We have an integrator who sets up flying attractions, and their first customer is a lakeside park. They want a six-duct, one-seat electric flying saucer that a show pilot can fly low over the lake. It takes off and lands vertically, on hard ground or on fresh water. We'd build 12 a year. Price-wise it's a middle product: it has to look good and be safe, but the park won't pay racing-car money.

It carries one pilot of 85 kg. They want 15 minutes in the air, up to 40 km/h across the lake, and no more than 80 kW in hover, because the park's charging supply is sized for that and its chargers are for 100 V packs. We've told their handling crew 265 kg empty. It lives in a boathouse with a door 5 m wide and 2.4 m high, and has to go through in one piece, standing on its own gear. A touchdown at 1 m/s on concrete shouldn't damage it. A battery fault mustn't bring it down. The pilot boards from the park's wheeled steps without a hand from anyone, and a helper at the boarding side must be able to kill the power. They also fly at dusk and want the water under it lit.

Expect sun, spray and some rain. We have a good general works for machining, sheet metal, welding, plastics forming and printing, and suppliers for castings, forgings, moulding, laminates, springs, rubber and electronics. Tell me straight where it falls short.

**Design reasoning**

**What the brief turns into**

I size the structure for 400 kg at take-off: an estimated 304 kg, 11 kg of cables and the 85 kg pilot. Each duct then lifts 400 × 9.81 / 6 = 654 N in hover.

- Flight: 2 g, so 1,308 N per duct.
- Touchdown at 1 m/s: 3.5 g on three legs, so 400 × 9.81 × 3.5 / 3 = 4.58 kN per leg.
- Energy: 80 kW for a quarter of an hour is 20 kWh.

**Fitting six ducts through a 5 m door**

The ducts stand on a 1,470 mm radius, so neighbours are also 1,470 mm apart. With 1,260 mm bores that leaves 210 mm of hull between ducts, 150 mm outboard, and room for a cockpit opening of 660 mm radius.

| Choice | Alternative | Why it loses |
|---|---|---|
| 4.5 m hull | Full 5 m hull, bores of about 1,430 mm | About 12% less ideal hover power at equal mass, but no room at the door, and larger, heavier shells |
| Two motors per duct, back to back | One motor per duct | It must give about 2 × 21.5 = 43 N m in hover, and one failure empties a duct |
| Six packs | One large pack | One fault stops every rotor |
| Formed ABS shells | Carbon laminate shells | Lighter, but 24 large skins per craft to lay up by hand; too dear here |
| Three sprung tube legs | Four legs | The fourth adds mass and rocks on uneven ground |

**Rotors and their drives**

The bought propellers are 1,194 mm across. They clear the bore by at least 33 mm, which leaves room for the arm to flex, so I count on no gain from close-fitting ducts.

| Per motor | Needed | Available |
|---|---|---|
| Hover, 2,700 rpm | 21.5 N m | 27 N m continuous |
| Top speed, 3,500 rpm | 36 N m | 43 N m for short spells |

Shaft power in hover is 12 × 21.5 × 283 rad/s = 73 kW, or about 78 kW with drive losses. At top speed a pair gives an estimated 1,090 N, so total thrust is 6 × 1,090 / 3,924 = 1.67 times the weight.

In forward flight a rigid propeller bends its shaft once a turn, by an estimated 50 N m at 50 km/h. At the 16.6 mm undercut that is 32 × 50,000 / (π × 16.6³) = 111 MPa before stress concentration. It reverses at every turn, so the shaft is aged 17-4PH with a radiused undercut. The bearings sit 47.5 mm apart and each takes 50 / 0.0475 = 1.05 kN. One bearing lies on a shim and takes the thrust; the other slides on a wave spring.

**One tube per duct**

Each motor pair hangs on one 50 × 2 mm tube of 7075. From the outer clamp's edge to the rotor axis is 702 mm, so 2 g gives 1,308 × 702 / 3,480 mm³ = 264 MPa. At full thrust the rotor axis rises about 28 mm: 21 mm from the overhang and 7 mm from the tube's bending between socket and clamp. The motor leads run inside the tube, and their entry holes lie on its sides, near the neutral axis.

**A thin frame for large moments**

Two 2 mm plates stand 80 mm apart, with channels between them. A landing leg brings 4.58 kN × 0.488 m = 2.2 kN m to the outer clamp, which becomes 27 kN of push and pull in the plates. A web on each side of every arm carries the shear. Folded cleats tie the webs to the outer beams.

**Legs that are the springs**

Each leg is a 60 × 3 mm tube of 7075, splayed at 40 degrees. Its free length is 805 mm, so the lever is 518 mm and the stress 4,578 × 518 / 7,292 = 325 MPa. The legs alone give 21 mm; with the rotors still carrying the weight, 3.5 g needs 29 mm, so frame and pads must give the rest. On a rigid frame the landing would reach 4.1 g and about 380 MPa, still below the tube's yield of about 500 MPa.

The feet also settle boarding. A pilot at the outer end of the tail's walkway stands 1.22 m outside the line between two feet and tips with 1.0 kN m. The empty craft holds back 315 × 9.81 × 0.624 = 1.93 kN m.

**A hull that floats and can be boarded**

Upper and lower panels share one shape, and so do upper and lower floats. Each float gets two bonded horns, because a whole one is too large for us to form at 1.9 mm. Foam ribs, bulkheads and formers back the skins and seams. Only the tail deck may be trodden on: it is a sandwich of skin, 20 mm foam and 0.8 mm aluminium, and leads to a step behind the seat. The clear panel slides round inside the dome by hand and stops short of the mast.

**Packs, wiring and stopping**

Twelve bought modules hold 12 × 44 V × 38 Ah = 20.1 kWh. Each pack feeds the two upper or the two lower motors of opposite ducts, which turn opposite ways, so a lost pack leaves the craft balanced. Every pack has a main fuse in a pull-out disconnect, and a contactor.

Two stop loops pass the key, the guarded stop button and a rescue switch on the tail's deck, beside the walkway. On the step behind the seat it would be 1.68 m in from the rim and behind the sliding panel, out of a helper's reach from the ground. Either loop alone holds all the contactors, so one broken wire in a loop does not stop the rotors. Both loops' leads to the rescue switch pass a neighbouring pack and the tail's, where one fire could part them all and stop every rotor, so they are of mica-wrapped, fire-resistant wire. Supply cables pass the duct wall in a rubber boot. Hoses lead gas from the sealed modules overboard.

**How the pieces are made at 12 craft a year**

| Pieces | Material | Process and what it asks |
|---|---|---|
| Panels, floats, horns, belly pan | ABS | Thermoformed; draft and rounded corners |
| Ribs, formers, bulkheads | Rigid foam | Laser-cut flat; no tooling |
| Frame plates | 6061-T6 | Laser-cut |
| Beams, webs, longerons | 6061-T6 | Sawn channel, drilled in a jig |
| Tub, cradles, console, step, hood | 5052-H32 | Laser-cut and folded |
| Arms, legs, mast | 7075-T6 | Sawn tube; bolted or bonded, never welded |
| Leg sockets | 6061-T6 | Welded, then bored to size |
| Motor mounts, clamps | 6061-T6 | Milled |
| Motor bases, bells | 6061-T6 | Turned, then milled |
| Dome, sliding panel | Acrylic | Thermoformed |
| Dome ring | 6063-T6 | Extruded section, rolled |
| Lamp cone | 3003-H14 | Spun |

Stators, magnet rings, bearings, propellers, controllers, battery modules, seat, harness and most of the avionics are bought.

**Building and servicing it**

The frame is bonded and riveted first. Arms go in complete with motors and controllers, then the battery bays, shells, legs, cockpit, dome and belly pan. Propellers go on last.

The cockpit's wall liners are the battery hatches, with two screws each. With its propellers off and its root, cables and hoses freed, an arm slides 355 mm outward. Its end then clears the duct wall by 13 mm and it lifts out.

**Check against the brief**

| Target | Verdict |
|---|---|
| Door 5 × 2.4 m | Size met: 4.53 m over the tail camera, 2.09 m to the aerial's top. The feet have no wheels, so each craft needs a dolly, not in the model yet, no more than 0.3 m high |
| 85 kg pilot | Counted in the 400 kg; lift to be tested. The changes go beyond 400 kg, so the structure's sums must be redone at the final mass |
| 265 kg empty | **Missed**: about 315 kg estimated with cables, mostly through ABS shells. Can the handling crew take this and what the changes add? |
| 80 kW hover | 78 kW estimated, but not shown: ideal open rotors take 6 × 654 N × 15.4 m/s = 60 kW, so 73 kW at the shaft asks for 83%, which such pairs seldom reach. One duct must be measured first; over 80 kW, rotors or mass must change. It reaches 80 kW at 400 × (80 / 78)^(2/3) = 407 kg, or at less with the grilles' loss, so what the changes add beyond that must be saved elsewhere |
| 15 minutes | **Missed**: 20.1 kWh / 78 kW = about 15 minutes, with no reserve, and empty packs drop the craft. It needs larger modules, sized by a discharge test, and shorter test flights until then |
| 100 V chargers | 24 cells × 4.2 V = 100.8 V when full; the park must say whether its chargers' end voltage fits |
| 40 km/h | To be tested |
| Battery fault | **Missed** for a pack's fire. With one pack lost, thrust 1.45 times the weight, estimated; to be tested, as is whether the rescue switch's leads outlast a pack's fire. The contactor leads of three packs share each of two bays, and supply cables of two other packs pass every bay, so one fire could stop up to eight rotors: all these need separate ways or fire-resistant wire too |
| 1 m/s touchdown | **Missed** for now: the legs hold a level landing, but the frame may yield at a few corners, which must be thickened until the sums rule that out, also for one foot first and for the sockets, which lose about half their yield at the welds; then to be tested |
| Water | To be tested: hull draught must stay under 195 mm to keep the lower blades dry |
| Boarding unaided | **Missed** until grilles and a grab rail are worked out, then to be tested. Walkway and step are fitted, but the two open ducts beside the deck's neck, just 1,470 − 2 × 674 = 122 mm wide between their flared mouths, need grilles that bear a foot, which cost thrust. These must keep to the neck's side, because at full thrust the outboard blade tips rise out of the mouths |
| Power cut by a helper | Met from the ground: the rescue switch stands on the tail's deck, 2,250 − 2,092 = 158 mm in from the rim and 0.97 m up. But an open duct mouth is 283 mm away, so the helper's hand needs a guard there |
| Light on the water | 40 W lamp fitted; to be tested |
| Sun, spray, some rain | **Missed** for rain, which enters at the dome's open crown: a hinged cover must close it. Sun and spray to be tested |
| Middle price | Not costed; parts and labour must be priced before release |

These weak spots stay open:

- The dome's crown is open round the mast, so rain gets in until the cover is fitted.
- The flotation blocks displace only 90 litres, so dry shells must carry the craft. Holed, it would sink with its pilot, so the floats need 408 − 90 = 318 litres more foam, whose own 8 kg are counted in. That makes 408 kg, so at least 1 kg must first be saved elsewhere to stay within 80 kW. The model below has none of the changes I ask for, and all of them hold up its release.
- The legs are not made for a crash; the buyer must say what fall the pilot has to survive.
- The packs have no active cooling. Each 1% of their energy lost as heat warms them by about 8 K, so the discharge test must show that they stand a flight, or they need cooling; ask the park if they may rest after it.
- The mast is no handhold, though a boarding pilot will reach for it; the opening needs a grab rail, carried by the frame and not by the acrylic.

design.py (build123d, millimetres) builds the pieces and their assembly, and ends with product, the parts list, where each made piece names the folder of its shop programs. Its other words: bodies: what moves as one, the first standing still; joins: how the copies of a body hold; joints: a tree, each at 0 in the pose drawn; stops: copies that meet at the end of a range; cables: drawn only; order: each copy with the way it comes from, and how far; show: about six seconds of the product at work; carries: the load of its use; yearly: how many are made in a year; spec: the ratings, loads, sizes and flows of such a product; drives: what moves each axis; tools: tool points with their payload; balances: it walks, flies, swims or balances. Part 1 of 4:

FILE: design.py
"""Six-duct, twelve-rotor, one-seat flying saucer. The nose is +x."""
from collections import defaultdict
from functools import cache
from math import asin, cos, degrees, radians, sin, sqrt, tan

from build123d import *


# ---------------------------------------------------------------- sizes
# Hull pieces are drawn about the hull's centre, with z = 0 on the level seam. The hull has six bays
# (at 0, 60, ... degrees) between six ducts (at 30, 90, ... degrees).
SECTORS, SECTOR = 6, 60
SEAM_Z = 830                       # level seam above the floor
HULL_R, CROWN, NOSE_R = 2250, 335, 130
DUCT_AT, DUCT_R, MOUTH_R, LIP_R = 1470, 630, 674, 30
WELL_R, LAND_R = 660, 765          # cockpit opening, and the flat land round it
PANEL_WALL, FLOAT_WALL, PAN_WALL = 1.55, 1.9, 2.1
BOND, SEAM_GAP = 0.15, 1.5         # a bond line; the gap between two shells, which is filled with adhesive
SEAM_STRAP_W, LEG_STRAP_W, STRAP_T = 60, 140, 1.7  # lap straps behind the radial seams
HORN_Y, HORN_STRAP_W, HORN_STRAP_T = 450, 50, 1.5  # a whole float is too large to form so thin, so its two horns are bonded on
WALK_PLAN = [(LAND_R, 150), (915, 150), (1160, 60), (1385, 60), (1630, 150), (2130, 150)]      # x and half width of the walkway
WALK_CORE, WALK_FACE, WALK_VENT_D = 20, 0.8, 16
TIP_DRAFT, TIP_R = 1.2, 6.8        # of a float's end walls
WINDOW = (160, 70)                 # opening for an arm in the duct wall, behind the boot
VENT_AT, VENT_D = 840, 10
DRAIN_AT, LAMP_AT, PLUG_D = (1340, 32), (2120, 30), 12
CAMERA_AT, TAIL_LAMP_AT, TAIL_LAMP_D = (0.7, 26), (-0.95, 20), 6       # angle from the tail, and depth under the level seam
PAN_R, PAN_FLAT_R, PAN_DEPTH = 700, 655, 26
STRIP_W, STRIP_T = 20, 1.5
FOAM_T, FRAME_BAND, SEAM_BAND = 25, 16, 16         # ribs, formers, bulkheads and bearers are rigid PET foam of 100 kg/m3
RIB_T, RIB_BAND, KEEL_FROM, LIMBER_D = 12, 30, 690, 24
BEARER, BEARER_AT = (410, 25), (125, 235)          # under the tub's walls
BREATHER = (30, 105, 6)                            # in each bulkhead, also for a lamp's lead
BLOCK_AT, BLOCK = 1980, (200, 500, 150)            # flotation block
DECK_R = ((HULL_R - NOSE_R) ** 2 + (CROWN - NOSE_R) ** 2) / 2 / (CROWN - NOSE_R) + NOSE_R
LAND_Z = CROWN - DECK_R + sqrt(DECK_R ** 2 - LAND_R ** 2)
WAIST, DUCT_Y = DUCT_AT * cos(radians(SECTOR / 2)), DUCT_AT * sin(radians(SECTOR / 2))

# Centre frame: two plates with channels and arm clamps between them, for 2 g in flight and a landing at 1 m/s (3.5 g)
PLATE_T, SHEET_T, TRAY_T = 2, 1.5, 3
GAP = 80                           # between the plates
FLOOR_Z = GAP / 2 + PLATE_T        # top of the cockpit floor
FLAT_AT, CORNER_AT = 715, 794      # the plates' edges at a bay and at an arm
HEAVY, LIGHT = (25, 2), (20, 1.5)  # the two channels: flange width and wall
BEAM_L, BEAM_RIVET_Y = 694, (-325, -100, 100, 325)
BEAM_HOLE_D, BEAM_HOLE_Y = 50, (-270, -200, -70, 0, 70, 200, 270)
POST_AT, POST_T, POST_W, POST_HEAD = 748, 10, 20, (690, 757)           # a post leans out from its beam to the deck's screw
POST_SEAT, POST_WAY_D, DECK_WASHER = 825, 10, (24, 3)                  # the tail post reaches under the walkway
CLAMP_AT, CLAMP_W, CLAMP_T, CLAMP_BOLT_Y, SPLIT = (510, 760), 84, 16, 33, 0.5
CAP_H, CAP_WAY_D = 35, 18          # the outer clamp's cap lies free under the top plate, and its bolts pass through that
ARM_SOCKET, ARM_PLAY, ARM_STOP_D, ARM_LEAD_IN = (495, 520), 0.2, 44, 1.5
WEB_Y, WEB_X, WEB_RIVET_X = 42.5, (495, 771), (510, 628, 745)
WEB_HOLE_D, WEB_HOLE_X, WEB_SLOT = 25, (570, 635, 700), (200, 66)      # the slot is in the bottom plate, between two webs
CORNER_CLEAT_H, CORNER_RIVET_Z, CORNER_RIVET_EDGE = 74, (-22, 22), 10
SIDE_OPENING = (130, 130)          # in the plates beside the seat
BAY_SLOT_AT, BAY_SLOT = 595, (400, 150)            # in the bottom plate, in each bay but the nose's
LONGERON_Y, LONGERON_END, LONGERON_HOLE_D, LONGERON_HOLE_X = 250.5, 422, 40, range(-320, 321, 80)
CROSS_AT, CROSS_RIVET_Y, CROSS_HOLE_Y = -255, 232, (-160, 0, 160)
OPENING = (-215, 330, 560, 250, 150)               # rear, shoulder and front x; half widths
TUB_Z, TUB_LIP, TUB_FRONT = -270, 30, 655
FOOTWELL = (345, 190, 150)         # where its side walls begin, its half width, and their height
TUB_WINDOW = (60, 460, 420, 60)                    # under the seat: x, length, width, corner radius
TUB_PORTS = [(125, -140, 220, 130, 40), (-125, -155, 120, 150, 40)]       # beside it: x, z, length, height, corner radius
RIVET_D, RIVET_HOLE, RIVET_EDGE = 4, 4.1, 8
CLINCH = {4: (5.4, 7.9), 5: (6.4, 8.7)}            # self-clinching nuts: hole and body
WASHER_T, SEAL_WASHER_T = 1.6, 2
CLEAR = {3: 3.4, 4: 4.5, 5: 5.5, 6: 6.6, 8: 9, 10: 11}

# Legs: springs of 7075 tube, at 325 MPa in a landing at 1 m/s
FOOT_AT, SPLAY, LEG_D, LEG_WALL, LEG_HOLE = 1248, 40, 60, 3, 76
FOOT, FOOT_T, PAD_T = (125, 80), 4, 4
FOOT_SPIGOT_BORE, FOOT_SPIGOT_L = 49, 55
SOCKET_T, SLEEVE_D, SLEEVE_WALL, SLEEVE_L, SLEEVE_DEPTH, LEG_PLAY = 10, 70, 6, 200, 145, 0.2
LEG_PIN, LEG_PIN_D = 50, 8.2       # hole for the cross bolt, from the sleeve's mouth
GROMMET_AT, GROMMET_L, GUSSET_T = 170, 180, 5
SOCKET_Z = -FLOOR_Z - SOCKET_T
SOCKET_AT = FOOT_AT - (SEAM_Z + SOCKET_Z) * tan(radians(SPLAY))
LEG_TOP = SLEEVE_L - SLEEVE_DEPTH
LEG_END = (SEAM_Z + SOCKET_Z - FOOT_T - PAD_T) / cos(radians(SPLAY))

# Arms and speed controllers
ARM_D, ARM_WALL, ARM_FROM = 50, 2, 498
ARM_LOCK_D, ARM_PIN_D = 8.2, 5.2   # holes for the screws that keep the arm and its mount from twisting
ESC_AT, ESC, ESC_BOLT = 1000, (170, 40, 100), (79, 36)
SADDLE_W, SADDLE_H, SADDLE_T = 40, 92, 12
LEAD_HOLE, FEED_Y, FEED_Z, FEED_D, PHASE_D, SIGNAL_D = 22, 54, 16, 8, 6, 4
ESC_PLUG, ESC_SOCKET_DEPTH = (18, 46, 24), 8       # width, height, and how far it stands out
HOSE_AT, HOSE_D = (72, -22), 14    # where a battery module's vent hose passes the boot
BOOT, BOOT_T = (210, 140), 3

# Motor mount: two like halves, about the rotor axis
MOUNT_R, MOUNT_H, MOUNT_FLOOR, MOUNT_WALL, MOUNT_FILLET = 70, 31, 5, 4, 9
NECK_FILLET = 20                   # the mount's wall runs whole into its collar, and carries the rotors' moments there
COLLAR_END, COLLAR_R, COLLAR_STOP, COLLAR_BACK, COLLAR_BORE = -135, 30, -60, -54, 40
EAR_W, EAR_T, EAR_Y, EAR_X, PIN_X = 42, 9, 35.5, (-124, -90), -107
PHASE_R, PHASE_ANGLES, PHASE_SOCKET_D, PHASE_PLUG = 56.5, (105, 75, 45), 10, (14, 22)
MOUNT_VENT_D, NOTCH_W, NOTCH_H, NOTCH_ANGLES = 19, 20, 17, (-80, -40, 0, 40, 80)

# Outrunner motor, z from its mounting face
MOTOR_R, BASE_T, SPIGOT_D, SPIGOT_H = 74, 4, 40, 3
STATOR_BORE, STATOR_D, STACK, HUB_H, TEETH = 90, 132, (14, 50), 54, 24
MOTOR_BOLT_R, WINDOW_R, WINDOW_W, WINDOW_ARC, SPOKE_H = 32, 31.5, 20, 26, 20
BASE_VENT_R, BASE_VENT_D, HUB_BORE = 60, 20, 28
TOP_BEARING, LOW_BEARING = (17, 35, 10), (15, 32, 9)   # 6003 and 6002
UNDERCUT = (1.2, 0.2, 2.5, 15)     # DIN 509 E at the 6003's shoulder: radius, depth, width and run-out angle
BACKING_T = 2                      # behind each outer ring: a shim at the bearing that takes the thrust, a wave spring at the other
RING_BORE, RING_Z, MAGNET_BORE, MAGNETS = 141, (7, HUB_H + 4), 133.4, 28
FLANGE_D, FLANGE_Z, BELL_TOP, BELL_VENT_R, BELL_VENT_D = 54, (HUB_H + 2, HUB_H + 9), HUB_H + 16, 53, 25
PILOT_D, PROP_BOLT_R, KEEPER = 12, 20, (20, 3)
HUB_D, HUB_T, PROP_PLATE_D, PROP_PLATE_T = 76, 22, 72, 4
# Blade stations: radius, chord, blade angle, thickness, leading edge ahead of the axis. A duct's pair gives 1090 N at 3500 rpm
BLADE = [(20, 58, 0, 19, 29), (60, 56, 8, 15, 28), (110, 72, 24, 12, 30), (170, 94, 24, 11, 36), (240, 96, 20, 9, 36),
         (340, 83, 15, 7, 31), (450, 65, 11, 5, 23), (545, 47, 9, 3.5, 15), (585, 35, 9, 2.6, 9), (597, 20, 8, 2, 1)]
PROP_ANGLES = [(10, 60), (131, 20), (34, 20), (170, 92), (126, 100), (43, 25)]   # upper and lower, duct by duct

# Battery bays
CRADLE_W, CRADLE_Z, CRADLE_END, CRADLE_LIP = 116, (-153, 36), 981, 24
CRADLE_BOLT_Y, CRADLE_BOLT_Z = 128.5, (-22, 22)
TAB_BAR, NUT_BAR = (18, 64, 5), (18, 74, 8)
CRADLE_STOP, CRADLE_STOP_H = 756, 40               # the inner end wall
SIDE_WINDOW, FLOOR_WINDOW = (868, -62, 160, 115, 30), (868, 58, 150, 66, 25)      # x, z or y, length, width, corner radius
MODULE, MODULE_AT, TERMINAL = (220, 112, 180), (868, 58), (88, 30, 14)
TAP_SOCKET_X, GAS_SPIGOT_X = 101, 78               # on a module's top, like its terminals at the end toward the hatch
DISCONNECT, DISCONNECT_H = (34, 84), (14, 36)      # plan, and heights of socket and plug
GEAR_X = 890                       # middle of the pack's lid, and of the switchgear on it
LID_X, LID_BOLT_X, LID_BOLT_Y = (GEAR_X - 85, GEAR_X + 85), (GEAR_X - 70, GEAR_X + 70), 131
LID_WINDOWS = [(-61, 15, 28, 110), (61, 15, 28, 110), (0, -76, 96, 50), (0, 140, 110, 56), (0, -140, 110, 52)]      # x from its middle, y, length, width
FUSE_AT, CONTACTOR_AT, CONTROLLER_AT = (GEAR_X, 86), (GEAR_X, 10), (GEAR_X, -76)
FUSE_EAR, CONTACTOR_EAR, CONTROLLER_EAR = 52, 39, 66
FUSE_STUDS, FUSE_TAPS = [(x, 9) for x in (-33, -11, 11, 33)], (-22, -12)          # from the cells, from the contactor, and the two branches
RIB_RIVET_Y, RIB_RIVET_Z = 20, (-130, -90, -50)
CLEAT, CLEAT_Z = (50, 25), (-145, -35)
CHARGE_AT = (-14, 230)             # angle from the bay's middle, and height
PORT, PORT_BAYS = (26, 66), (60, 120)              # the notch for a loom; channel A leaves by the first liner, B and all the rescue switch's leads by the second

# Dome and access panel
DOME_R, DOME_CENTRE, DOME_WALL, DOME_SEAL, DOME_HOLE = 730, 110, 4.2, 1, 6.5
DOME_FRONT = 695                   # a flat at the front of the rim, on which the dome rests on the router
DOOR_W, DOOR_TOP, DOOR_CORNER_R, DOOR_TILT = 570, 35, 110, 45
TRIM_W, TRIM_T = 8, 1.5            # the black trim round the opening
SLIDER_R, SLIDER_WALL, SLIDER_W, SLIDER_FROM, SLIDER_H = 716, 2.25, 620, 355, 27
SLIDER_OPEN, SLIDER_TRAVEL = 100, 80
FINGER_AT, FINGER_D = (130, 15), 30                # height and angle of the hole by which the panel is pushed from either side
RING_R, RING_T, RING_H, SKIRT_R, SKIRT_H, TRACK_R = 726, 2, 24, 655, 18, (666, 669, 684)
RING_BOLT_R, DOME_SCREW_H, LINER_T, LINER_SCREW = 716, 14, 0.5, (20, -10)
SHOE_AT, SHOE_ARC, SHOE_H, SHOE_SCREW = 20, 5, 62, (1.4, 42)
PLUNGER_H, PLUNGER_L, TRACK_LIP = 13, 16, (3, 16)  # a plunger's tip runs under the track's lip
STOP = (14, 50, 16)
SEAL_ARC = 308
RING_JOINT = 185                   # where the ring's ends meet
RING_BOLT_ANGLES = (-SECTOR / 4, SECTOR / 4)
DOME_SCREW_ANGLES = [a for a in range(0, 360, 30) if a % 180]

# Cockpit
SEAT_BOLT_X, SEAT_BOLT_Z, HARNESS_AT, HARNESS_SLOT_Z = (-20, 270), -225, (-268, 70), 400
LAP_ANCHOR, LAP_SLOT, LAP_PLATE = (-25, -165), (76, 64), (70, 70, 3)    # x and z in the tub's walls
STEP_AT, STEP, STEP_LIP, STEP_WINDOW = -488, (380, 224, 176), 22, (150, 110, 25)      # the shelf behind the seat, no higher than the brake can fold
RESCUE_AT, RESCUE_LEAD = (2080, 220), (60, 105, 16)        # on the tail float, within reach from the ground; and its leads' hole in the tail bulkhead
MAST_AT, MAST_D, MAST_WALL, MAST_TOP, AERIAL = (-320, -105), 14, 2, 2090, (26, 150)   # it bears 50 N at its tip, and is no handhold
MAST_FOOT, MAST_BOLT_R, MAST_SEAT = (54, 4, 24, 70), 20, 25
CONSOLE_AT, CONSOLE, CONSOLE_LIP = (170, -375), (260, 130, 90), 24
STICK_X, STICK_BOLT, KEY_X, STOP_X, SWITCH_D = 70, 28, -20, -90, 22
STAND_AT, STAND_W, STAND_T, STAND_FOOT, STAND_L, STAND_LEAN, DISPLAY_UP, VESA = 575, 110, 3, 45, 170, 12, 120, 75
TRAY_AT, TRAY, ISOLATOR, ISOLATOR_AT = (0, 380), (420, 160), 15, (198, 68)
HOOD, HOOD_LIP = (460, 176, 98), 20
BOARD, BOARD_CORNER_R, SPACER_H = (170, 110, 1.6), 3, 10
BOARD_HOLES = [(x, s * 50) for x in (-80, 0, 80) for s in (1, -1)] + [(-40, 0), (40, 0)]
COMPUTER_AT, CONVERTER_AT, CONVERTER_EAR = [(145, y) for y in (-52, 0, 52)], [(-145, y) for y in (-36, 36)], 45
SOCKETS = {                        # pin 1 of each keyed, latching socket on the interface board, and its poles
    "supply A": (-76, -22, 2), "floodlight": (-76, 0, 2), "supply B": (-76, 22, 2), "ring A": (62, 46, 3), "ring B": (-67, 46, 3),
    **{f"bay {k + 1}": (x, 46, 2) for k, x in enumerate((29, 47, -49, -31, -13, 11))},
    **{f"computer {k + 1}": (77, y, 10) for k, y in enumerate((-41, -11, 19))},
    "stop A": (-69, -47, 2), "stop B": (-58, -47, 2), "stick A": (-46, -47, 4), "stick B": (-25, -47, 4),
    "radio": (10, -47, 4), "altimeter": (26, -47, 4), "bilge": (42, -47, 4), "display": (57, -47, 5),
    "receiver B": (-36, -22, 3), "tail lamp": (-22, -22, 2), "camera": (-10, -22, 3), "lamp": (6, -22, 2), "receiver A": (18, -22, 3)}
RADIO_AT = (-300, 170)
GNSS_AT, GNSS_H, GNSS_BAYS = 915, 20, (300, 120)   # under the deck, which lets their signals through

# Under the belly
CONE_AT, CONE_TOP, CONE_R, CONE_H, CONE_FLANGE_R = -500, 420, (135, 175), 195, 195
CONE_T, LENS_T, LENS_BOLT_R, LENS_DRAIN_D = 1, 2, 188, 6
HANGER, HANGER_LIP, CONE_BOLT_Y, CORD_HOLE, GLAND_D = (70, 150), 32, 45, 10, 12
ALTIMETER_AT, BILGE_AT, LANYARD_Y = (150, -420), (0, 400), 150
PAN_Z = -LAND_Z - PAN_DEPTH

STAND, HANG = (Align.CENTER, Align.CENTER, Align.MIN), (Align.CENTER, Align.CENTER, Align.MAX)
CUT = Mode.SUBTRACT
UNDER = Rot(180, 0, 0)


# ---------------------------------------------------------------- helpers
def polar(r, angle):
    return r * cos(radians(angle)), r * sin(radians(angle))


def corners(x, y):
    return [(x, y), (-x, y), (-x, -y), (x, -y)]


def outline(points, plane=Plane.XY):
    """A sketch through points (u, v) or (u, v, corner radius)."""
    with BuildSketch(plane) as s:
        Polygon(*[p[:2] for p in points], align=None)
        for p in points:
            if len(p) == 3:
                fillet(s.vertices().sort_by_distance((p[0], p[1], 0))[0], p[2])
    return s.sketch


def folded(points, t, plane):
    """The section of sheet t thick along a middle line, bent at an inside radius of t."""
    with BuildSketch(plane) as s:
        with BuildLine():
            FilletPolyline(*points, radius=1.5 * t)
        trace(line_width=t)
    return s.sketch


def deck_z(r, inset=0):
    return CROWN - DECK_R + sqrt((DECK_R - inset) ** 2 - r * r)


def on_deck(x, y):
    """A place on the hull's upper skin, z along its normal."""
    p = Vector(x, y, deck_z(sqrt(x * x + y * y)))
    return Plane(p, x_dir=(DECK_R - CROWN + p.Z, 0, -x), z_dir=p - Vector(0, 0, CROWN - DECK_R)).location


def on_rim(angle, z):
    """A place on the round of the hull's rim, z along its normal."""
    return Rot(0, 0, angle) * Pos(HULL_R - NOSE_R, 0, 0) * Rot(0, 90 - degrees(asin(z / NOSE_R)), 0) * Pos(0, 0, NOSE_R)


def seam(side, offset, lean=0):
    """The radial seam on that side of a bay, facing into the bay."""
    x, y = polar(1, side * (SECTOR / 2 - 90))
    return Plane((0, 0, 0), z_dir=(x, y, -tan(radians(lean)))).offset(offset)


def dome_r(radius, h):
    """How far out the sphere of that radius lies, h above the land."""
    return sqrt(radius ** 2 - (LAND_Z + h - DOME_CENTRE) ** 2)


def on_dome(radius, h, angle):
    """A place on that sphere, z along its normal."""
    return Rot(0, 0, angle) * Pos(0, 0, DOME_CENTRE) * Rot(0, degrees(asin(dome_r(radius, h) / radius)), 0) * Pos(0, 0, radius)


def facing_in(r, angle, z):
    """A place on a cylinder about the hull's axis, z toward that axis."""
    return Rot(0, 0, angle) * Pos(r, 0, z) * Rot(0, -90, 0)


LEG = Pos(SOCKET_AT, 0, SOCKET_Z) * Rot(0, 180 - SPLAY, 0)     # z runs down the leg from its socket
DOOR_PLANE = Plane((0, 0, DOME_CENTRE)).rotated((0, -DOOR_TILT, 0))
DISPLAY = Pos(STAND_AT, 0, FLOOR_Z + STAND_T / 2) * Rot(0, STAND_LEAN - 90, 0) * Pos(DISPLAY_UP, 0, STAND_T / 2)


# ---------------------------------------------------------------- hull
@cache
def duct(inset):
    """The air in the upper half of a duct: a drafted wall and a lip that leans with the deck."""
    rise, lip = sqrt((DECK_R - LIP_R) ** 2 - MOUTH_R ** 2), LIP_R - inset
    mouth = Plane((0, 0, CROWN - DECK_R)).rotated((0, degrees(asin(DUCT_AT / rise)), 0)).offset(rise)
    rings = [(Plane((DUCT_AT, 0, z)), DUCT_R + inset + z / 20) for z in (-40, 0)]
    rings += [(mouth.offset(lip * sin(radians(a))), MOUTH_R - lip * cos(radians(a))) for a in range(4, 90, 10)]
    rings += [(mouth.offset(z), MOUTH_R + 20) for z in (lip + 0.6, 80)]
    with BuildPart() as p:
        for plane, r in rings:
            with BuildSketch(plane), Locations(Rot(0, 0, 90)):
                Circle(r)
        loft(ruled=True)
    return p.part


@cache
def lens(inset):
    """The upper half of the hull between two ducts, solid, inset from the skin and running on past every trim line."""
    knuckle = (DECK_R - inset) * (HULL_R - NOSE_R) / (DECK_R - NOSE_R)
    land, rim = deck_z(LAND_R, inset), HULL_R - inset
    with BuildPart() as p:
        with BuildSketch(Plane.XZ.rotated((0, 0, -40))):
            with BuildLine():
                RadiusArc((LAND_R, land), (knuckle, deck_z(knuckle, inset)), DECK_R - inset)
                RadiusArc((knuckle, deck_z(knuckle, inset)), (rim, 0), NOSE_R - inset)
                Polyline((rim, 0), (rim + 1, -20), (WELL_R - 130, -20), (WELL_R - 110, land), (LAND_R, land))
            make_face()
        revolve(axis=Axis.Z, revolution_arc=80)
        left = duct(inset).rotate(Axis.Z, SECTOR / 2)
        add(left, mode=CUT)
        add(left.mirror(Plane.XZ), mode=CUT)
    return p.part


# A sector is cut across its narrowest web, so that its inner panel fits the router's table
@cache
def panel_shell():
    with BuildPart() as p:
        add(lens(0))
        split(bisect_by=Plane.XY.offset(SEAM_GAP / 2))
        split(bisect_by=Plane.YZ.offset(WAIST - SEAM_GAP / 2), keep=Keep.BOTTOM)
        for side in (1, -1):
            split(bisect_by=seam(side, SEAM_GAP / 2))
        add(lens(PANEL_WALL), mode=CUT)
        Cylinder(WELL_R, 2 * CROWN, mode=CUT)
        with PolarLocations(DUCT_AT - DUCT_R, 2, -SECTOR / 2, 2 * SECTOR):
            Box(100, *WINDOW, mode=CUT)
    return p.part


def make_deck_panel():
    with BuildPart() as p:
        add(panel_shell())
        with Locations((POST_AT, 0), *[polar(RING_BOLT_R, a) for a in RING_BOLT_ANGLES]):
            Hole(CLEAR[5] / 2)
        with Locations(on_deck(VENT_AT, 0)):
            Cylinder(VENT_D / 2, 20, mode=CUT)
    return p.part


def leg_hole(side):
    """The leg's axis in a belly panel, which is drawn skin up."""
    return Rot(0, 0, side * SECTOR / 2) * UNDER * LEG


def belly_panel(side):
    with BuildPart() as p:
        add(panel_shell())
        with Locations(leg_hole(side)):
            Cylinder(LEG_HOLE / 2, LEG_END, align=STAND, mode=CUT)
    return p.part


def make_belly_panel_left():
    return belly_panel(1)


def make_belly_panel_right():
    return belly_panel(-1)


STRAP_INSET = PANEL_WALL + BOND


def strap(width):
    """Bonded behind a radial seam, from the cockpit's opening to the arm's; drawn with that seam along x."""
    with BuildPart() as p:
        add(lens(STRAP_INSET).rotate(Axis.Z, -SECTOR / 2))
        with Locations((WELL_R + 2, 0, WINDOW[1] / 2 + 3)):
            Box(CROWN, width, CROWN, align=(Align.MIN, Align.CENTER, Align.MIN), mode=Mode.INTERSECT)
        add(lens(STRAP_INSET + STRAP_T).rotate(Axis.Z, -SECTOR / 2), mode=CUT)
    return p.part


def make_seam_strap():
    return strap(SEAM_STRAP_W)


def make_leg_strap():
    with BuildPart() as p:
        add(strap(LEG_STRAP_W))
        with Locations(leg_hole(0)):
            Cylinder(LEG_HOLE / 2, LEG_END, align=STAND, mode=CUT)
    return p.part


@cache
def float_body(inset):
    with BuildPart() as p:
        add(lens(inset))
        split(bisect_by=Plane((WAIST - 45, 0, 0), z_dir=(1, 0, -0.07)))
        for side in (1, -1):
            split(bisect_by=seam(side, inset + SEAM_GAP / 2, TIP_DRAFT))
        ends = p.faces().filter_by(GeomType.PLANE).filter_by(lambda f: abs(f.center().Y) > DUCT_Y)
        fillet([e for f in ends for e in f.edges() if e.center().Z > -19], TIP_R - inset)
    return p.part


@cache
def float_shell():
    with BuildPart() as p:
        add(float_body(0))
        split(bisect_by=Plane.XY.offset(SEAM_GAP / 2))
        split(bisect_by=Plane.YZ.offset(WAIST + SEAM_GAP / 2))
        add(float_body(FLOAT_WALL), mode=CUT)
    return p.part


@cache
def make_upper_float():
    with BuildPart() as p:
        add(float_shell())
        Box(3 * HULL_R, 2 * HORN_Y, 2 * CROWN, mode=Mode.INTERSECT)
    return p.part


def make_upper_tail_float():
    """Bored for the rescue switch."""
    with BuildPart() as p:
        add(make_upper_float())
        with Locations(on_deck(*RESCUE_AT)):
            Cylinder(SWITCH_D / 2 + 0.25, 20, mode=CUT)
    return p.part


def horn(side):
    with BuildPart() as p:
        add(float_shell())
        split(bisect_by=Plane((0, side * (HORN_Y + 2 * BOND), 0), z_dir=(0, side, 0)))
    return p.part


@cache
def make_horn_left():
    return horn(1)


@cache
def make_horn_right():
    return horn(-1)


HORN_STRAP_INSET = FLOAT_WALL + BOND


def horn_strap(side):
    """Bonded behind a horn's root, down to the float's former."""
    with BuildPart() as p:
        add(lens(HORN_STRAP_INSET))
        with Locations((HULL_R, side * HORN_Y, FOAM_T / 2 + 1)):
            Box(HULL_R - WAIST, HORN_STRAP_W, CROWN, align=(Align.MAX, Align.CENTER, Align.MIN), mode=Mode.INTERSECT)
        add(lens(HORN_STRAP_INSET + HORN_STRAP_T), mode=CUT)
    return p.part


def make_horn_strap_left():
    return horn_strap(1)


def make_horn_strap_right():
    return horn_strap(-1)


@cache
def make_lower_float():
    with BuildPart() as p:
        add(make_upper_float())
        with Locations(on_deck(*DRAIN_AT)):
            Cylinder(PLUG_D / 2, 20, mode=CUT)
    return p.part


def make_lower_end_float():
    with BuildPart() as p:
        add(make_lower_float())
        with Locations(on_deck(*LAMP_AT)):
            Cylinder(PLUG_D / 2, 20, mode=CUT)
    return p.part


TAIL_HOLES = [(on_rim(*CAMERA_AT), PLUG_D), (on_rim(*TAIL_LAMP_AT), TAIL_LAMP_D)]


def make_lower_tail_float():
    with BuildPart() as p:
        add(make_lower_float())
        for at, d in TAIL_HOLES:
            with Locations(at):
                Cylinder(d / 2, 20, mode=CUT)
    return p.part


def pan_body(inset, below=0):
    """Half the section of the belly pan, filled and drawn skin up from the land."""
    slope = (PAN_R - PAN_FLAT_R) / PAN_DEPTH
    rim = PAN_R - inset * sqrt(1 + slope ** 2)
    top = PAN_DEPTH - inset
    return outline([(0, -below), (rim + slope * below, -below), (rim - slope * top, top, 40 - inset), (0, top)], Plane.XZ)


HANGER_BOLT_Y = HANGER[1] / 2 + HANGER_LIP / 2 + 2
# The pan lies under water: a sealing washer, gland or plug closes each of its holes
PAN_HOLES = [(CONE_AT, s * y, CLEAR[6]) for s in (1, -1) for y in (HANGER_BOLT_Y, LANYARD_Y)]
PAN_HOLES += [(CONE_AT, 0, GLAND_D + 0.5), (0, 0, PLUG_D)]


def make_belly_pan():
    with BuildPart() as p:
        revolve(pan_body(0), Axis.Z)
        revolve(pan_body(PAN_WALL, 5), Axis.Z, mode=CUT)
        split(bisect_by=Plane.XY.offset(BOND))
        for x, y, d in PAN_HOLES:
            with Locations((x, y, 0)):
                Hole(d / 2)
    return p.part


STRIP_ARC, STRIP_R = SECTOR - 0.02, HULL_R - 0.2


def make_rim_strip():
    with BuildPart() as p:
        with BuildSketch(Plane.XZ), Locations((STRIP_R + STRIP_T / 2, 0)):
            Rectangle(STRIP_T, STRIP_W)
        revolve(axis=Axis.Z, revolution_arc=STRIP_ARC)
    return p.part


# Foam formers back the level seams from inside, and bulkheads the waists; all are bedded in adhesive paste
def make_float_former():
    rim, wall = HULL_R - FLOAT_WALL - 0.2, DUCT_R + FLOAT_WALL + 0.3
    with BuildPart() as p:
        for band, mode in ((0, Mode.ADD), (FRAME_BAND, CUT)):
            apex = 2 * (FLOAT_WALL + 0.6 + band)
            with BuildSketch(Plane.XY.offset(-FOAM_T / 2)):
                Polygon((apex, 0), *[Vector(apex, 0) + Vector(polar(2 * HULL_R, s * SECTOR / 2)) for s in (-1, 1)], align=None)
                Circle(rim - band, mode=Mode.INTERSECT)
                split(bisect_by=Plane.YZ.offset(WAIST + FOAM_T / 2 + 1 - band))
                with Locations((WAIST, DUCT_Y), (WAIST, -DUCT_Y)):
                    Circle(wall + band, mode=CUT)
            extrude(amount=FOAM_T, mode=mode)
    return p.part


def make_panel_former():
    wall = DUCT_R + PANEL_WALL + 0.2
    with BuildPart() as p:
        revolve(outline([(wall, -FOAM_T / 2), (wall + SEAM_BAND, -FOAM_T / 2), (wall + SEAM_BAND, FOAM_T / 2), (wall, FOAM_T / 2)], Plane.XZ), Axis.Z, 48)
    return p.part


# The walkway makes a sandwich of the tail deck's skin, a foam core and an aluminium face. The pilot boards over it
WALK_R = DECK_R - FLOAT_WALL - 0.2                 # of the core's top
WALK_FACE_R = WALK_R - WALK_CORE - 0.1
WALK_INSET = DECK_R - WALK_FACE_R + WALK_FACE + 0.1          # of what lies under it


def walk_angle(x):
    return degrees(asin(x / DECK_R))


def on_walk(x, radius):
    """A place on the walkway's middle line, z along its normal."""
    return Pos(0, 0, CROWN - DECK_R) * Rot(0, walk_angle(x), 0) * Pos(0, 0, radius)


def walkway(radius, t):
    """One layer, t thick under that radius."""
    start, end = WALK_PLAN[0][0], WALK_PLAN[-1][0]
    with BuildPart() as p:
        for x, half in WALK_PLAN:
            with BuildSketch(Plane(on_walk(x, radius) * Plane.YZ.location)):
                Rectangle(2 * half, 4 * WALK_CORE)
        loft(ruled=True)
        with BuildSketch(Plane(on_walk(start - 20, radius - t / 2) * Plane.YZ.location)) as section:
            Rectangle(4 * WALK_PLAN[0][1], t)
        revolve(section.sketch, Axis((0, 0, CROWN - DECK_R), (0, 1, 0)), walk_angle(end + 20) - walk_angle(start - 20), mode=Mode.INTERSECT)
        with Locations(on_walk(VENT_AT, radius)):
            Cylinder(WALK_VENT_D / 2, 4 * t, mode=CUT)
    return p.part


def make_walkway_core():
    return walkway(WALK_R, WALK_CORE)


def make_walkway_face():
    return walkway(WALK_FACE_R, WALK_FACE)


def make_bulkhead():
    """Half of the plug that joins a float to its panels; its breather lies above the waterline."""
    top, lip = deck_z(WAIST, PANEL_WALL + 0.5), LIP_R - PANEL_WALL
    wide, narrow = DUCT_Y - DUCT_R - PANEL_WALL, DUCT_Y - MOUTH_R + lip - 2
    with BuildPart() as p:
        with BuildSketch():
            add(outline([(RIB_T / 2, -top), (narrow, -top, lip), (wide, 0), (narrow, top, lip), (RIB_T / 2, top)]))
        extrude(amount=FOAM_T / 2, both=True)
        with Locations(BREATHER[:2]):
            Hole(BREATHER[2] / 2)
    return p.part


def make_tail_bulkhead():
    """Notched for the walkway, and bored for the rescue switch's leads."""
    with BuildPart() as p:
        add(make_bulkhead())
        with Locations((0, deck_z(WAIST + FOAM_T / 2, WALK_INSET))):
            Box(2 * WALK_PLAN[2][1] + 1, 2 * WALK_CORE, 2 * FOAM_T, align=(Align.CENTER, Align.MIN, Align.CENTER), mode=CUT)
        with Locations(RESCUE_LEAD[:2]):
            Hole(RESCUE_LEAD[2] / 2)
    return p.part


def make_flotation_block():
    with BuildPart() as p:
        Box(*BLOCK)
    return p.part


RIB_ROOT = CRADLE_END + SHEET_T + 0.2


def rib(top, windows):
    """Bonded to the skins all round, it hangs a sector on its cradle; afloat, its keel bears under the frame. Drawn flat."""
    thin, thick, step = PANEL_WALL + 0.1, FLOAT_WALL + 0.1, WAIST - 1
    knuckle, tip, cradle, frame = HULL_R - NOSE_R + 15, HULL_R - FLOAT_WALL - 0.3 - FRAME_BAND, CRADLE_Z[0] - 0.2, -FLOOR_Z - 0.2
    at = lambda x, inset, side: (x, side * deck_z(x, inset))
    with BuildPart() as p:
        with BuildSketch():
            with BuildLine():
                for side, root, inner, outer in ((1, RIB_ROOT, top or thin, top or thick), (-1, LAND_R, thin, thick)):
                    RadiusArc(at(root, inner, side), at(step, inner, side), side * (DECK_R - inner))
                    if inner != outer:
                        Line(at(step, inner, side), at(step, outer, side))
                    RadiusArc(at(step, outer, side), at(knuckle, outer, side), side * (DECK_R - outer))
                Polyline(at(knuckle, top or thick, 1), (tip, 55), (tip, -55), at(knuckle, thick, -1))
                Polyline(at(RIB_ROOT, top or thin, 1), (RIB_ROOT, cradle), (CRADLE_X[0] - 2, cradle), (CRADLE_X[0] - 2, frame), (KEEL_FROM, frame),
                         (KEEL_FROM, -deck_z(LAND_R, thin)), at(LAND_R, thin, -1))
            make_face()
            for a, b, sides in windows:
                for side in sides:
                    low = side * RIB_BAND / 2
                    add(outline([(a, low, 25), (b, low, 25), (*at(b, RIB_BAND, side), 25), (*at(a, RIB_BAND, side), 25)][::side]), mode=CUT)
            with Locations((BLOCK_AT, 0)):
                Rectangle(BLOCK[0] + 0.2, BLOCK[2] + 0.2, mode=CUT)
            with Locations(at(WAIST + FOAM_T / 2 + LIMBER_D * 2 / 3, thick, -1)):
                Circle(LIMBER_D / 2, mode=CUT)     # lets water across to the drain plug
        extrude(amount=RIB_T / 2, both=True)
    return p.part


def make_rib():
    return rib(None, ((1030, 1225, [1]), (1320, 1565, (1, -1)), (1595, 1850, (1, -1))))


def make_tail_rib():
    """The web under the walkway; it has no windows."""
    return rib(WALK_INSET, ())


def make_cleat():
    """Riveted to a cradle's end wall, and bonded to the rib's face."""
    x, y, t = CRADLE_END + SHEET_T, RIB_T / 2 + 0.1, SHEET_T
    with BuildPart() as p:
        extrude(folded([(x + CLEAT[0], y + t / 2), (x + t / 2, y + t / 2), (x + t / 2, y + CLEAT[1])], t, Plane.XY.offset(CLEAT_Z[0])), CLEAT_Z[1] - CLEAT_Z[0], dir=(0, 0, 1))
        with Locations(*[Pos(x, RIB_RIVET_Y, z) * Rot(0, 90, 0) for z in RIB_RIVET_Z]):
            Cylinder(RIVET_HOLE / 2, 10, mode=CUT)
    return p.part


def make_bearer():
    """Afloat, it passes the water's push on the pan to the tub. Drawn flat."""
    with BuildPart() as p:
        Box(BEARER[0], round(TUB_Z - PAN_Z - PAN_WALL - 0.2, 1), BEARER[1])
    return p.part


BOOT_CABLES = [(s * FEED_Y, z, d) for s in (1, -1) for z, d in ((FEED_Z, FEED_D), (0, SIGNAL_D), (-FEED_Z, FEED_D))]
BOOT_CABLES += [(s * HOSE_AT[0], HOSE_AT[1], HOSE_D) for s in (1, -1)]


def make_arm_boot():
    """Drawn with z out along the arm, from the duct wall."""
    with BuildPart() as p:
        with BuildSketch(Plane.XY.offset(-5)):
            RectangleRounded(*BOOT, 45)
        extrude(amount=25)
        with Locations(Pos(0, 0, DUCT_R) * Rot(90, 0, 0)):
            Cylinder(DUCT_R + 1 - BOOT_T, 2 * BOOT[1], mode=CUT)
        revolve(outline([(0, -5), (ARM_D / 2 + 5, -5), (ARM_D / 2 + 3, 22), (0, 22)], Plane.XZ), Axis.Z)
        with Locations(Pos(0, 0, DUCT_R) * Rot(90, 0, 0)):
            Cylinder(DUCT_R + 1, 2 * BOOT[1], mode=Mode.INTERSECT)
        Hole(ARM_D / 2)
        for x, y, d in BOOT_CABLES:
            with Locations((x, y, 0)):
                Hole(d / 2 + 0.25)
    return p.part


# ---------------------------------------------------------------- centre frame
def turned_by(x, y, angle):
    return tuple(Vector(x, y).rotate(Axis.Z, angle))[:2]


BAYS, ARMS = range(0, 360, SECTOR), range(SECTOR // 2, 360, SECTOR)
BEAM_RIVET_X = FLAT_AT - (HEAVY[0] + HEAVY[1]) / 2
BEAM_RIVETS = [turned_by(BEAM_RIVET_X, y, a) for a in BAYS for y in BEAM_RIVET_Y]
CRADLE_BOLTS = [(s * CRADLE_BOLT_Y, z) for s in (1, -1) for z in CRADLE_BOLT_Z]
CORNER_WEB_RIVETS = [(WEB_RIVET_X[-1], z) for z in CORNER_RIVET_Z]
CORNER_BEAM_RIVETS = [(s * BEAM_RIVET_Y[-1], z) for s in (1, -1) for z in CORNER_RIVET_Z]
CLAMP_BOLTS = [(x, s * CLAMP_BOLT_Y) for x in CLAMP_AT for s in (1, -1)]
SOCKET_BOLTS, CAP_BOLTS = CLAMP_BOLTS[:2], CLAMP_BOLTS[2:]
WEB_RIVETS = [turned_by(x, s * (WEB_Y + LIGHT[0] - RIVET_EDGE), a) for a in ARMS for x in WEB_RIVET_X for s in (1, -1)]
TUB_RIVET_X, LONGERON_RIVET_Y = range(-190, 311, 125), LONGERON_Y + LIGHT[0] - RIVET_EDGE
LONGERON_RIVET_X = (-LONGERON_END + 30, CROSS_AT - 13, *TUB_RIVET_X, LONGERON_END - 30)
LONGERON_RIVETS = [(x, s * LONGERON_RIVET_Y) for x in LONGERON_RIVET_X for s in (1, -1)]
CROSS_RIVETS = [(HARNESS_AT[0], s * CROSS_RIVET_Y) for s in (1, -1)]
SIDE_RIVETS = [r for r in LONGERON_RIVETS if r[0] in TUB_RIVET_X]
FRONT_RIVETS = [(TUB_FRONT + TUB_LIP - 11, y) for y in (-110, 0, 110)]
TUB_RIVETS = SIDE_RIVETS + FRONT_RIVETS
CONSOLE_RIVETS = [(CONSOLE_AT[0] + x, CONSOLE_AT[1] + y) for x, y in corners(CONSOLE[0] / 2 - 20, CONSOLE[1] / 2 + CONSOLE_LIP - 9)]
STAND_RIVETS = [(STAND_AT + x, y) for x in (17, STAND_FOOT - 8) for y in (-40, 40)]
ISOLATORS = [(TRAY_AT[0] + x, TRAY_AT[1] + y) for x, y in corners(*ISOLATOR_AT)]
MAST_BOLTS = [polar(MAST_BOLT_R, a) for a in (60, 180, 300)]
ANCHORS = [(HARNESS_AT[0], s * HARNESS_AT[1]) for s in (1, -1)]
STEP_SCREWS = [(STEP_AT + x, y) for x, y in corners(STEP[1] / 2 + STEP_LIP - 8, STEP[0] / 2 - 30)]
HOOD_SCREWS = [(TRAY_AT[0] + x, TRAY_AT[1] + y) for x, y in corners(HOOD[0] / 2 - 70, HOOD[1] / 2 + HOOD_LIP - 8)]
CORD_WAY = (-430, 0, 30)           # hole through both plates for the cables to the belly


def frame_plate():
    """What both plates share: the hexagon, the seat's opening and the holes for channels and clamps."""
    rear, shoulder, front, wide, narrow = OPENING
    end = (FLAT_AT - CORNER_AT * cos(radians(SECTOR / 2))) / sin(radians(SECTOR / 2))
    with BuildSketch() as s:
        add(outline([(*turned_by(CORNER_AT, y, a), 5) for a in ARMS for y in (-end, end)]))
        add(outline([(rear, -wide, 30), (shoulder, -wide, 30), (front, -narrow, 30), (front, narrow, 30), (shoulder, wide, 30), (rear, wide, 30)]), mode=CUT)
        for places, d in ((BEAM_RIVETS + WEB_RIVETS + LONGERON_RIVETS + CROSS_RIVETS, RIVET_HOLE),
                          ([turned_by(*b, a) for a in ARMS for b in SOCKET_BOLTS], CLEAR[8]), ([CORD_WAY[:2]], CORD_WAY[2])):
            with Locations(*places):
                Circle(d / 2, mode=CUT)
    return s.sketch


def plate_windows(windows):
    """Lightening windows: x, y, length and width of each."""
    with BuildSketch() as s:
        for x, y, length, width in windows:
            with Locations((x, y)):
                RectangleRounded(length, width, 40)
    return s.sketch


def make_top_plate():
    with BuildPart() as p:
        extrude(frame_plate() - plate_windows([(*TRAY_AT, *SIDE_OPENING), (*CONSOLE_AT, 220, 100)]), PLATE_T)
        for places, d in (([polar(CLAMP_AT[0], a) for a in ARMS], CLEAR[8]), ([turned_by(*b, a) for a in ARMS for b in CAP_BOLTS], CAP_WAY_D),
                          (CONSOLE_RIVETS + STAND_RIVETS, RIVET_HOLE), (ISOLATORS, CLEAR[4]), (STEP_SCREWS + HOOD_SCREWS, CLINCH[5][0]),
                          ([(MAST_AT[0] + x, MAST_AT[1] + y) for x, y in MAST_BOLTS], CLEAR[4]), (ANCHORS, CLEAR[10]), ([polar(BEAM_RIVET_X, a) for a in BAYS], CLEAR[5])):
            with Locations(*places):
                Hole(d / 2)
    return p.part


def make_bottom_plate():
    with BuildPart() as p:
        with BuildSketch():
            add(frame_plate())
            with PolarLocations(sum(CLAMP_AT) / 2, SECTORS, SECTOR / 2):
                SlotOverall(*WEB_SLOT, mode=CUT)
            add(plate_windows([(-305, 0, 130, 420), (0, 355, *SIDE_OPENING), (0, -355, *SIDE_OPENING)]), mode=CUT)
            with Locations(*[Rot(0, 0, a) * Pos(BAY_SLOT_AT, 0) for a in BAYS[1:]]):
                SlotOverall(*BAY_SLOT, rotation=90, mode=CUT)
        extrude(amount=PLATE_T)
        for places, d in ((FRONT_RIVETS, RIVET_HOLE), ([turned_by(*b, a) for a in ARMS for b in CAP_BOLTS], CLEAR[8])):
            with Locations(*places):
                Hole(d / 2)
    return p.part

# Each channel lies along x, with its back on y = 0: section, ends, mitres, holes (x, y, d) through both flanges and (x, z, d) through the web.
CHANNELS = {
    "beam": (HEAVY, (-BEAM_L / 2, BEAM_L / 2), (0, 0), [(x, FLAT_AT - BEAM_RIVET_X, d) for places, d in ((BEAM_RIVET_Y, RIVET_HOLE), ([0], POST_WAY_D)) for x in places],
             [(x, 0, BEAM_HOLE_D) for x in BEAM_HOLE_Y] + [(*b, CLEAR[6]) for b in CRADLE_BOLTS] + [(*r, RIVET_HOLE) for r in CORNER_BEAM_RIVETS]),
    "arm web": (LIGHT, WEB_X, (0, -SECTOR / 2), [(x, LIGHT[0] - RIVET_EDGE, RIVET_HOLE) for x in WEB_RIVET_X],
                [(x, 0, WEB_HOLE_D) for x in WEB_HOLE_X] + [(*r, RIVET_HOLE) for r in CORNER_WEB_RIVETS]),
    "longeron": (LIGHT, (-LONGERON_END, LONGERON_END), (SECTOR / 2, -SECTOR / 2), [(x, LIGHT[0] - RIVET_EDGE, RIVET_HOLE) for x in LONGERON_RIVET_X],
                 [(x, 0, LONGERON_HOLE_D) for x in LONGERON_HOLE_X]),
    "cross beam": (HEAVY, (-OPENING[3], OPENING[3]), (0, 0), [(y, CROSS_AT - x, d) for places, d in ((CROSS_RIVETS, RIVET_HOLE), (ANCHORS, CLEAR[10])) for x, y in places],
                   [(x, 0, BEAM_HOLE_D) for x in CROSS_HOLE_Y])}


def channel(section, ends, mitres, flange_holes, web_holes):
    width, t = section
    tips = [x + width * tan(radians(m)) for x, m in zip(ends, mitres)]
    with BuildPart() as p:
        extrude(outline([(ends[0], 0), (ends[1], 0), (tips[1], width), (tips[0], width)]), GAP / 2, both=True)
        with Locations((sum(ends) / 2, t + width / 2, 0)):
            Box(ends[1] - ends[0], width, GAP - 2 * t, mode=CUT)
        for x, y, d in flange_holes:
            with Locations((x, y, 0)):
                Hole(d / 2)
        for x, z, d in web_holes:
            with Locations(Pos(x, 0, z) * Rot(90, 0, 0)):
                Cylinder(d / 2, 4 * t, mode=CUT)
    return p.part


def make_beam():
    return channel(*CHANNELS["beam"])


def make_arm_web():
    """One on each side of an arm's socket and clamp: it turns the arm's and the leg's moment into push and pull in the plates."""
    return channel(*CHANNELS["arm web"])


# The corner cleat's middle line, with x along an arm: on the arm web, at the fold, and on the beam
CORNER_WEB_Y, CORNER_BEAM_X = WEB_Y + LIGHT[1] + SHEET_T / 2, FLAT_AT - HEAVY[1] - SHEET_T / 2
CORNER_CLEAT = [(WEB_RIVET_X[-1] - CORNER_RIVET_EDGE, CORNER_WEB_Y),
                ((CORNER_BEAM_X - CORNER_WEB_Y * sin(radians(SECTOR / 2))) / cos(radians(SECTOR / 2)), CORNER_WEB_Y),
                turned_by(CORNER_BEAM_X, BEAM_RIVET_Y[0] + CORNER_RIVET_EDGE, SECTOR / 2)]


def make_corner_cleat():
    """Bonded and riveted inside an arm web and a beam, it passes the beam's shear from web to web."""
    on_web, on_beam = Pos(WEB_RIVET_X[-1], CORNER_WEB_Y) * Rot(90, 0, 0), Rot(0, 0, SECTOR / 2) * Pos(CORNER_BEAM_X, BEAM_RIVET_Y[0]) * Rot(0, 90, 0)
    with BuildPart() as p:
        extrude(folded(CORNER_CLEAT, SHEET_T, Plane.XY.offset(-CORNER_CLEAT_H / 2)), CORNER_CLEAT_H, dir=(0, 0, 1))
        with Locations(*[Pos(0, 0, z) * at for at in (on_web, on_beam) for z in CORNER_RIVET_Z]):
            Cylinder(RIVET_HOLE / 2, 2 * SHEET_T, mode=CUT)
    return p.part


def make_longeron():
    """Carries the tub, and so the pilot, to the arms' sockets."""
    return channel(*CHANNELS["longeron"])


def make_cross_beam():
    """Carries the harness's anchors to the longerons."""
    return channel(*CHANNELS["cross beam"])


def bolt_bar(size, d):
    with BuildPart() as p:
        with BuildSketch():
            RectangleRounded(*size[:2], 3)
        extrude(amount=size[2])
        with Locations(*[(0, z) for z in CRADLE_BOLT_Z]):
            Hole(d / 2)
    return p.part


def make_tab_bar():
    """Lies on a cradle's tab, close to its bend, so that the tab cannot peel."""
    return bolt_bar(TAB_BAR, CLEAR[6])


def make_nut_bar():
    """Tapped M6; inside a beam, it leads a cradle's moment to the flanges."""
    return bolt_bar(NUT_BAR, 6)


def half_clamp(half_width, height, waist=None):
    """The face of one half of a split clamp on an arm: across, and up from the split."""
    with BuildSketch() as s:
        add(outline([(-half_width, SPLIT), (half_width, SPLIT), (half_width, height, 2), *(waist or []), (-half_width, height, 2)]))
        Circle(ARM_D / 2, mode=CUT)
    return s.sketch


def clamp_half(height):
    """Drawn with z along the arm and y away from the split."""
    with BuildPart() as p:
        extrude(half_clamp(CLAMP_W / 2, height), CLAMP_T / 2, both=True)
        with Locations(*[Pos(s * CLAMP_BOLT_Y, 0, 0) * Rot(90, 0, 0) for s in (1, -1)]):
            Hole(CLEAR[8] / 2)
    return p.part


def make_arm_clamp():
    """The lower half; it is bonded to the bottom plate in line with its socket."""
    return clamp_half(GAP / 2)


def make_clamp_cap():
    return clamp_half(CAP_H)


SOCKET_ENDS, ARM_STOP = [x - CLAMP_AT[0] for x in ARM_SOCKET], ARM_FROM - CLAMP_AT[0]


def make_arm_socket():
    """Takes an arm's end against a shoulder; a screw from above clocks it. Drawn with z along the arm, from that screw, and y up."""
    back, mouth, r = *SOCKET_ENDS, (ARM_D + ARM_PLAY) / 2
    bore = [(0, back), (ARM_STOP_D / 2, back), (ARM_STOP_D / 2, ARM_STOP), (r, ARM_STOP), (r, mouth - ARM_LEAD_IN), (r + ARM_LEAD_IN, mouth), (0, mouth)]
    with BuildPart() as p:
        with Locations((0, 0, back)):
            Box(CLAMP_W, GAP, mouth - back, align=STAND)
        revolve(outline(bore, Plane.XZ), Axis.Z, mode=CUT)
        with Locations(*[Pos(s * CLAMP_BOLT_Y, 0, 0) * Rot(90, 0, 0) for s in (1, -1)]):
            Hole(CLEAR[8] / 2)
        with Locations(Pos(0, GAP / 2, 0) * Rot(-90, 0, 0)):
            Hole(4, GAP / 2)
    return p.part


POST_TOP, POST_THREAD = LAND_Z - PANEL_WALL, 18
POST_ENDS = [Pos(POST_AT, POST_TOP, 0) * Rot(-90, 0, 0), Pos(BEAM_RIVET_X, FLOOR_Z, 0) * Rot(90, 0, 0)]      # its two tapped holes


def post(bracket):
    """Stands on a beam and carries the deck's land and the dome's ring. Drawn flat."""
    foot, neck = BEAM_RIVET_X + 1.5, POST_TOP - 30
    inner = [(POST_HEAD[0], POST_TOP), (POST_HEAD[0], POST_TOP - 6), (POST_HEAD[1] - POST_W, neck, 15), (foot - POST_W / 2, FLOOR_Z + 25), (foot - POST_W / 2, FLOOR_Z)]
    with BuildPart() as p:
        with BuildSketch():
            add(outline([*inner, (foot + POST_W / 2, FLOOR_Z), (foot + POST_W / 2, FLOOR_Z + 25), *bracket, (POST_HEAD[1], neck), (POST_HEAD[1], POST_TOP)]))
        extrude(amount=POST_T / 2, both=True)
        with Locations(*POST_ENDS):
            Hole(2.5, POST_THREAD)
            Hole(2.1, POST_THREAD + 4)
    return p.part


def make_post():
    return post([])


def make_tail_post():
    seat = lambda x: deck_z(x, WALK_INSET)
    return post([(POST_HEAD[1] - 5, seat(POST_HEAD[1]) - 48, 20), (POST_SEAT, seat(POST_SEAT) - 8), (POST_SEAT, seat(POST_SEAT)), (LAND_R - 3, seat(LAND_R - 3))])


FOOTWELL_END = TUB_FRONT - SHEET_T - 4


def make_tub():
    (rear, shoulder, _, wide, _), (start, half, height) = OPENING, FOOTWELL
    t, top = SHEET_T, -FLOOR_Z - SHEET_T / 2
    low, y, x = TUB_Z + t / 2, wide + t / 2, TUB_FRONT + t / 2
    side, edge = half + t / 2, TUB_Z + height
    with BuildPart() as p:
        extrude(folded([(-wide - TUB_LIP, top), (-y, top), (-y, low), (y, low), (y, top), (wide + TUB_LIP, top)], t, Plane.YZ.offset(rear)), shoulder - rear, dir=(1, 0, 0))
        extrude(outline([(shoulder, 2 * t - wide), (start, 2 * t - half), (start, half - 2 * t), (shoulder, wide - 2 * t)], Plane.XY.offset(TUB_Z)), t)
        extrude(folded([(-side, edge), (-side, low), (side, low), (side, edge)], t, Plane.YZ.offset(start)), FOOTWELL_END - start, dir=(1, 0, 0))
        extrude(folded([(FOOTWELL_END, low), (x, low), (x, top), (TUB_FRONT + TUB_LIP, top)], t, Plane.XZ), half - 4, both=True)
        with BuildSketch(Plane.XY.offset(TUB_Z)), Locations((TUB_WINDOW[0], 0)):
            RectangleRounded(*TUB_WINDOW[1:])
        extrude(amount=t, mode=CUT)
        with BuildSketch(Plane.XZ):
            for port in TUB_PORTS:
                with Locations(port[:2]):
                    RectangleRounded(*port[2:])
        extrude(amount=wide + TUB_LIP, both=True, mode=CUT)
        with Locations(*[(*r, top) for r in TUB_RIVETS]):
            Cylinder(RIVET_HOLE / 2, 2 * t, mode=CUT)
        for places, d in (([(x, SEAT_BOLT_Z) for x in SEAT_BOLT_X], CLEAR[8]), ([LAP_ANCHOR], CLEAR[10])):
            with Locations(*[Pos(x, 0, z) * Rot(90, 0, 0) for x, z in places]):
                Hole(d / 2)
    return p.part


def make_anchor_plate():
    """Bonded outside the tub's wall, it spreads the lap belt's pull."""
    with BuildPart() as p:
        with BuildSketch():
            RectangleRounded(*LAP_PLATE[:2], 10)
        extrude(amount=LAP_PLATE[2])
        Hole(CLEAR[10] / 2)
    return p.part


# ---------------------------------------------------------------- legs (tubes are drawn along the leg's axis)
def leg_level(along):
    """The level plane that crosses the leg's axis there, facing down."""
    return Plane((0, 0, along)).rotated((0, SPLAY, 0))


def make_socket_plate():
    with BuildPart() as p:
        with BuildSketch(), Locations((sum(CLAMP_AT) / 2, 0)):
            RectangleRounded(CLAMP_AT[1] - CLAMP_AT[0] + 30, 2 * CLAMP_BOLT_Y + 28, 12)
            with Locations((58, 55), (58, -55)):
                RectangleRounded(90, 60, 20, mode=CUT)
        extrude(amount=SOCKET_T)
        with Locations(*CLAMP_BOLTS):
            Hole(CLEAR[8] / 2)
        with Locations((SOCKET_AT, 0)):
            Hole(20)               # vents the sleeve
    return p.part


def sleeve_seat():
    """The bore that takes the leg, from its mouth to its shoulder."""
    seat = (LEG_D + LEG_PLAY) / 2
    return [(seat + 1, SLEEVE_L), (seat, SLEEVE_L - 1), (seat, LEG_TOP), (SLEEVE_D / 2 - SLEEVE_WALL, LEG_TOP)]


def make_sleeve():
    bore, r = SLEEVE_D / 2 - SLEEVE_WALL, SLEEVE_D / 2
    with BuildPart() as p:
        revolve(outline([(bore, -50), (r, -50), (r, SLEEVE_L), *sleeve_seat()], Plane.XZ), Axis.Z)
        split(bisect_by=leg_level(0))
        with Locations(Pos(0, 0, SLEEVE_L - LEG_PIN) * Rot(90, 0, 0)):
            Hole(LEG_PIN_D / 2)
    return p.part


def beside_sleeve(side, drop):
    """A point on the sleeve's outer (1) or inner (-1) side, that far under the socket plate."""
    return SOCKET_AT + side * (SLEEVE_D / 2 / cos(radians(SPLAY)) + 0.1) + drop * tan(radians(SPLAY)), -drop


def make_gusset():
    end = CLAMP_AT[1] + 10
    with BuildPart() as p:
        extrude(outline([(beside_sleeve(1, 0)[0] + 6, 0), beside_sleeve(1, 8), beside_sleeve(1, 100), (end, -12), (end, 0)]), GUSSET_T)
    return p.part


def make_heel():
    """The gusset on the sleeve's inner side."""
    end = CLAMP_AT[0] - 10
    with BuildPart() as p:
        extrude(outline([(end, 0), (end, -6), (beside_sleeve(-1, 100)[0] - 5, -104), beside_sleeve(-1, 100), beside_sleeve(-1, 5), (beside_sleeve(-1, 0)[0] - 5, 0)]), GUSSET_T)
    return p.part


def make_leg():
    with BuildPart() as p:
        with BuildSketch(Plane.XY.offset(LEG_TOP)):
            Circle(LEG_D / 2)
            Circle(LEG_D / 2 - LEG_WALL, mode=CUT)
        extrude(amount=LEG_END)
        split(bisect_by=leg_level(LEG_END), keep=Keep.BOTTOM)
        with Locations(Pos(0, 0, SLEEVE_L - LEG_PIN) * Rot(90, 0, 0)):
            Hole(LEG_PIN_D / 2)
    return p.part


def make_grommet():
    """Bonded on the sleeve and in the belly, it rises to above the waterline; the leg flexes freely inside it."""
    with BuildPart() as p:
        with BuildSketch():
            Circle(LEG_HOLE / 2)
            Circle(SLEEVE_D / 2, mode=CUT)
        extrude(amount=GROMMET_L)
    return p.part


FOOT_SPIGOT_D = LEG_D - 2 * LEG_WALL - LEG_PLAY


def make_foot_spigot():
    """Welded on the foot from inside, and bonded into the leg, which cannot be welded."""
    r, bore = FOOT_SPIGOT_D / 2, FOOT_SPIGOT_BORE / 2
    with BuildPart() as p:
        revolve(outline([(bore, 0), (r - 0.5, 0), (r, 0.5), (r, 2 * FOOT_SPIGOT_L), (bore, 2 * FOOT_SPIGOT_L)], Plane.XZ), Axis.Z)
        split(bisect_by=leg_level(FOOT_SPIGOT_L), keep=Keep.BOTTOM)
    return p.part


def foot_slab(t):
    with BuildPart() as p:
        with BuildSketch():
            SlotOverall(*FOOT)
        extrude(amount=t)
    return p.part


def make_foot():
    """With its spigot, it keeps the water out of its leg."""
    return foot_slab(FOOT_T)


def make_foot_pad():
    return foot_slab(PAD_T)


# ---------------------------------------------------------------- arms
ARM_TO = DUCT_AT + COLLAR_STOP
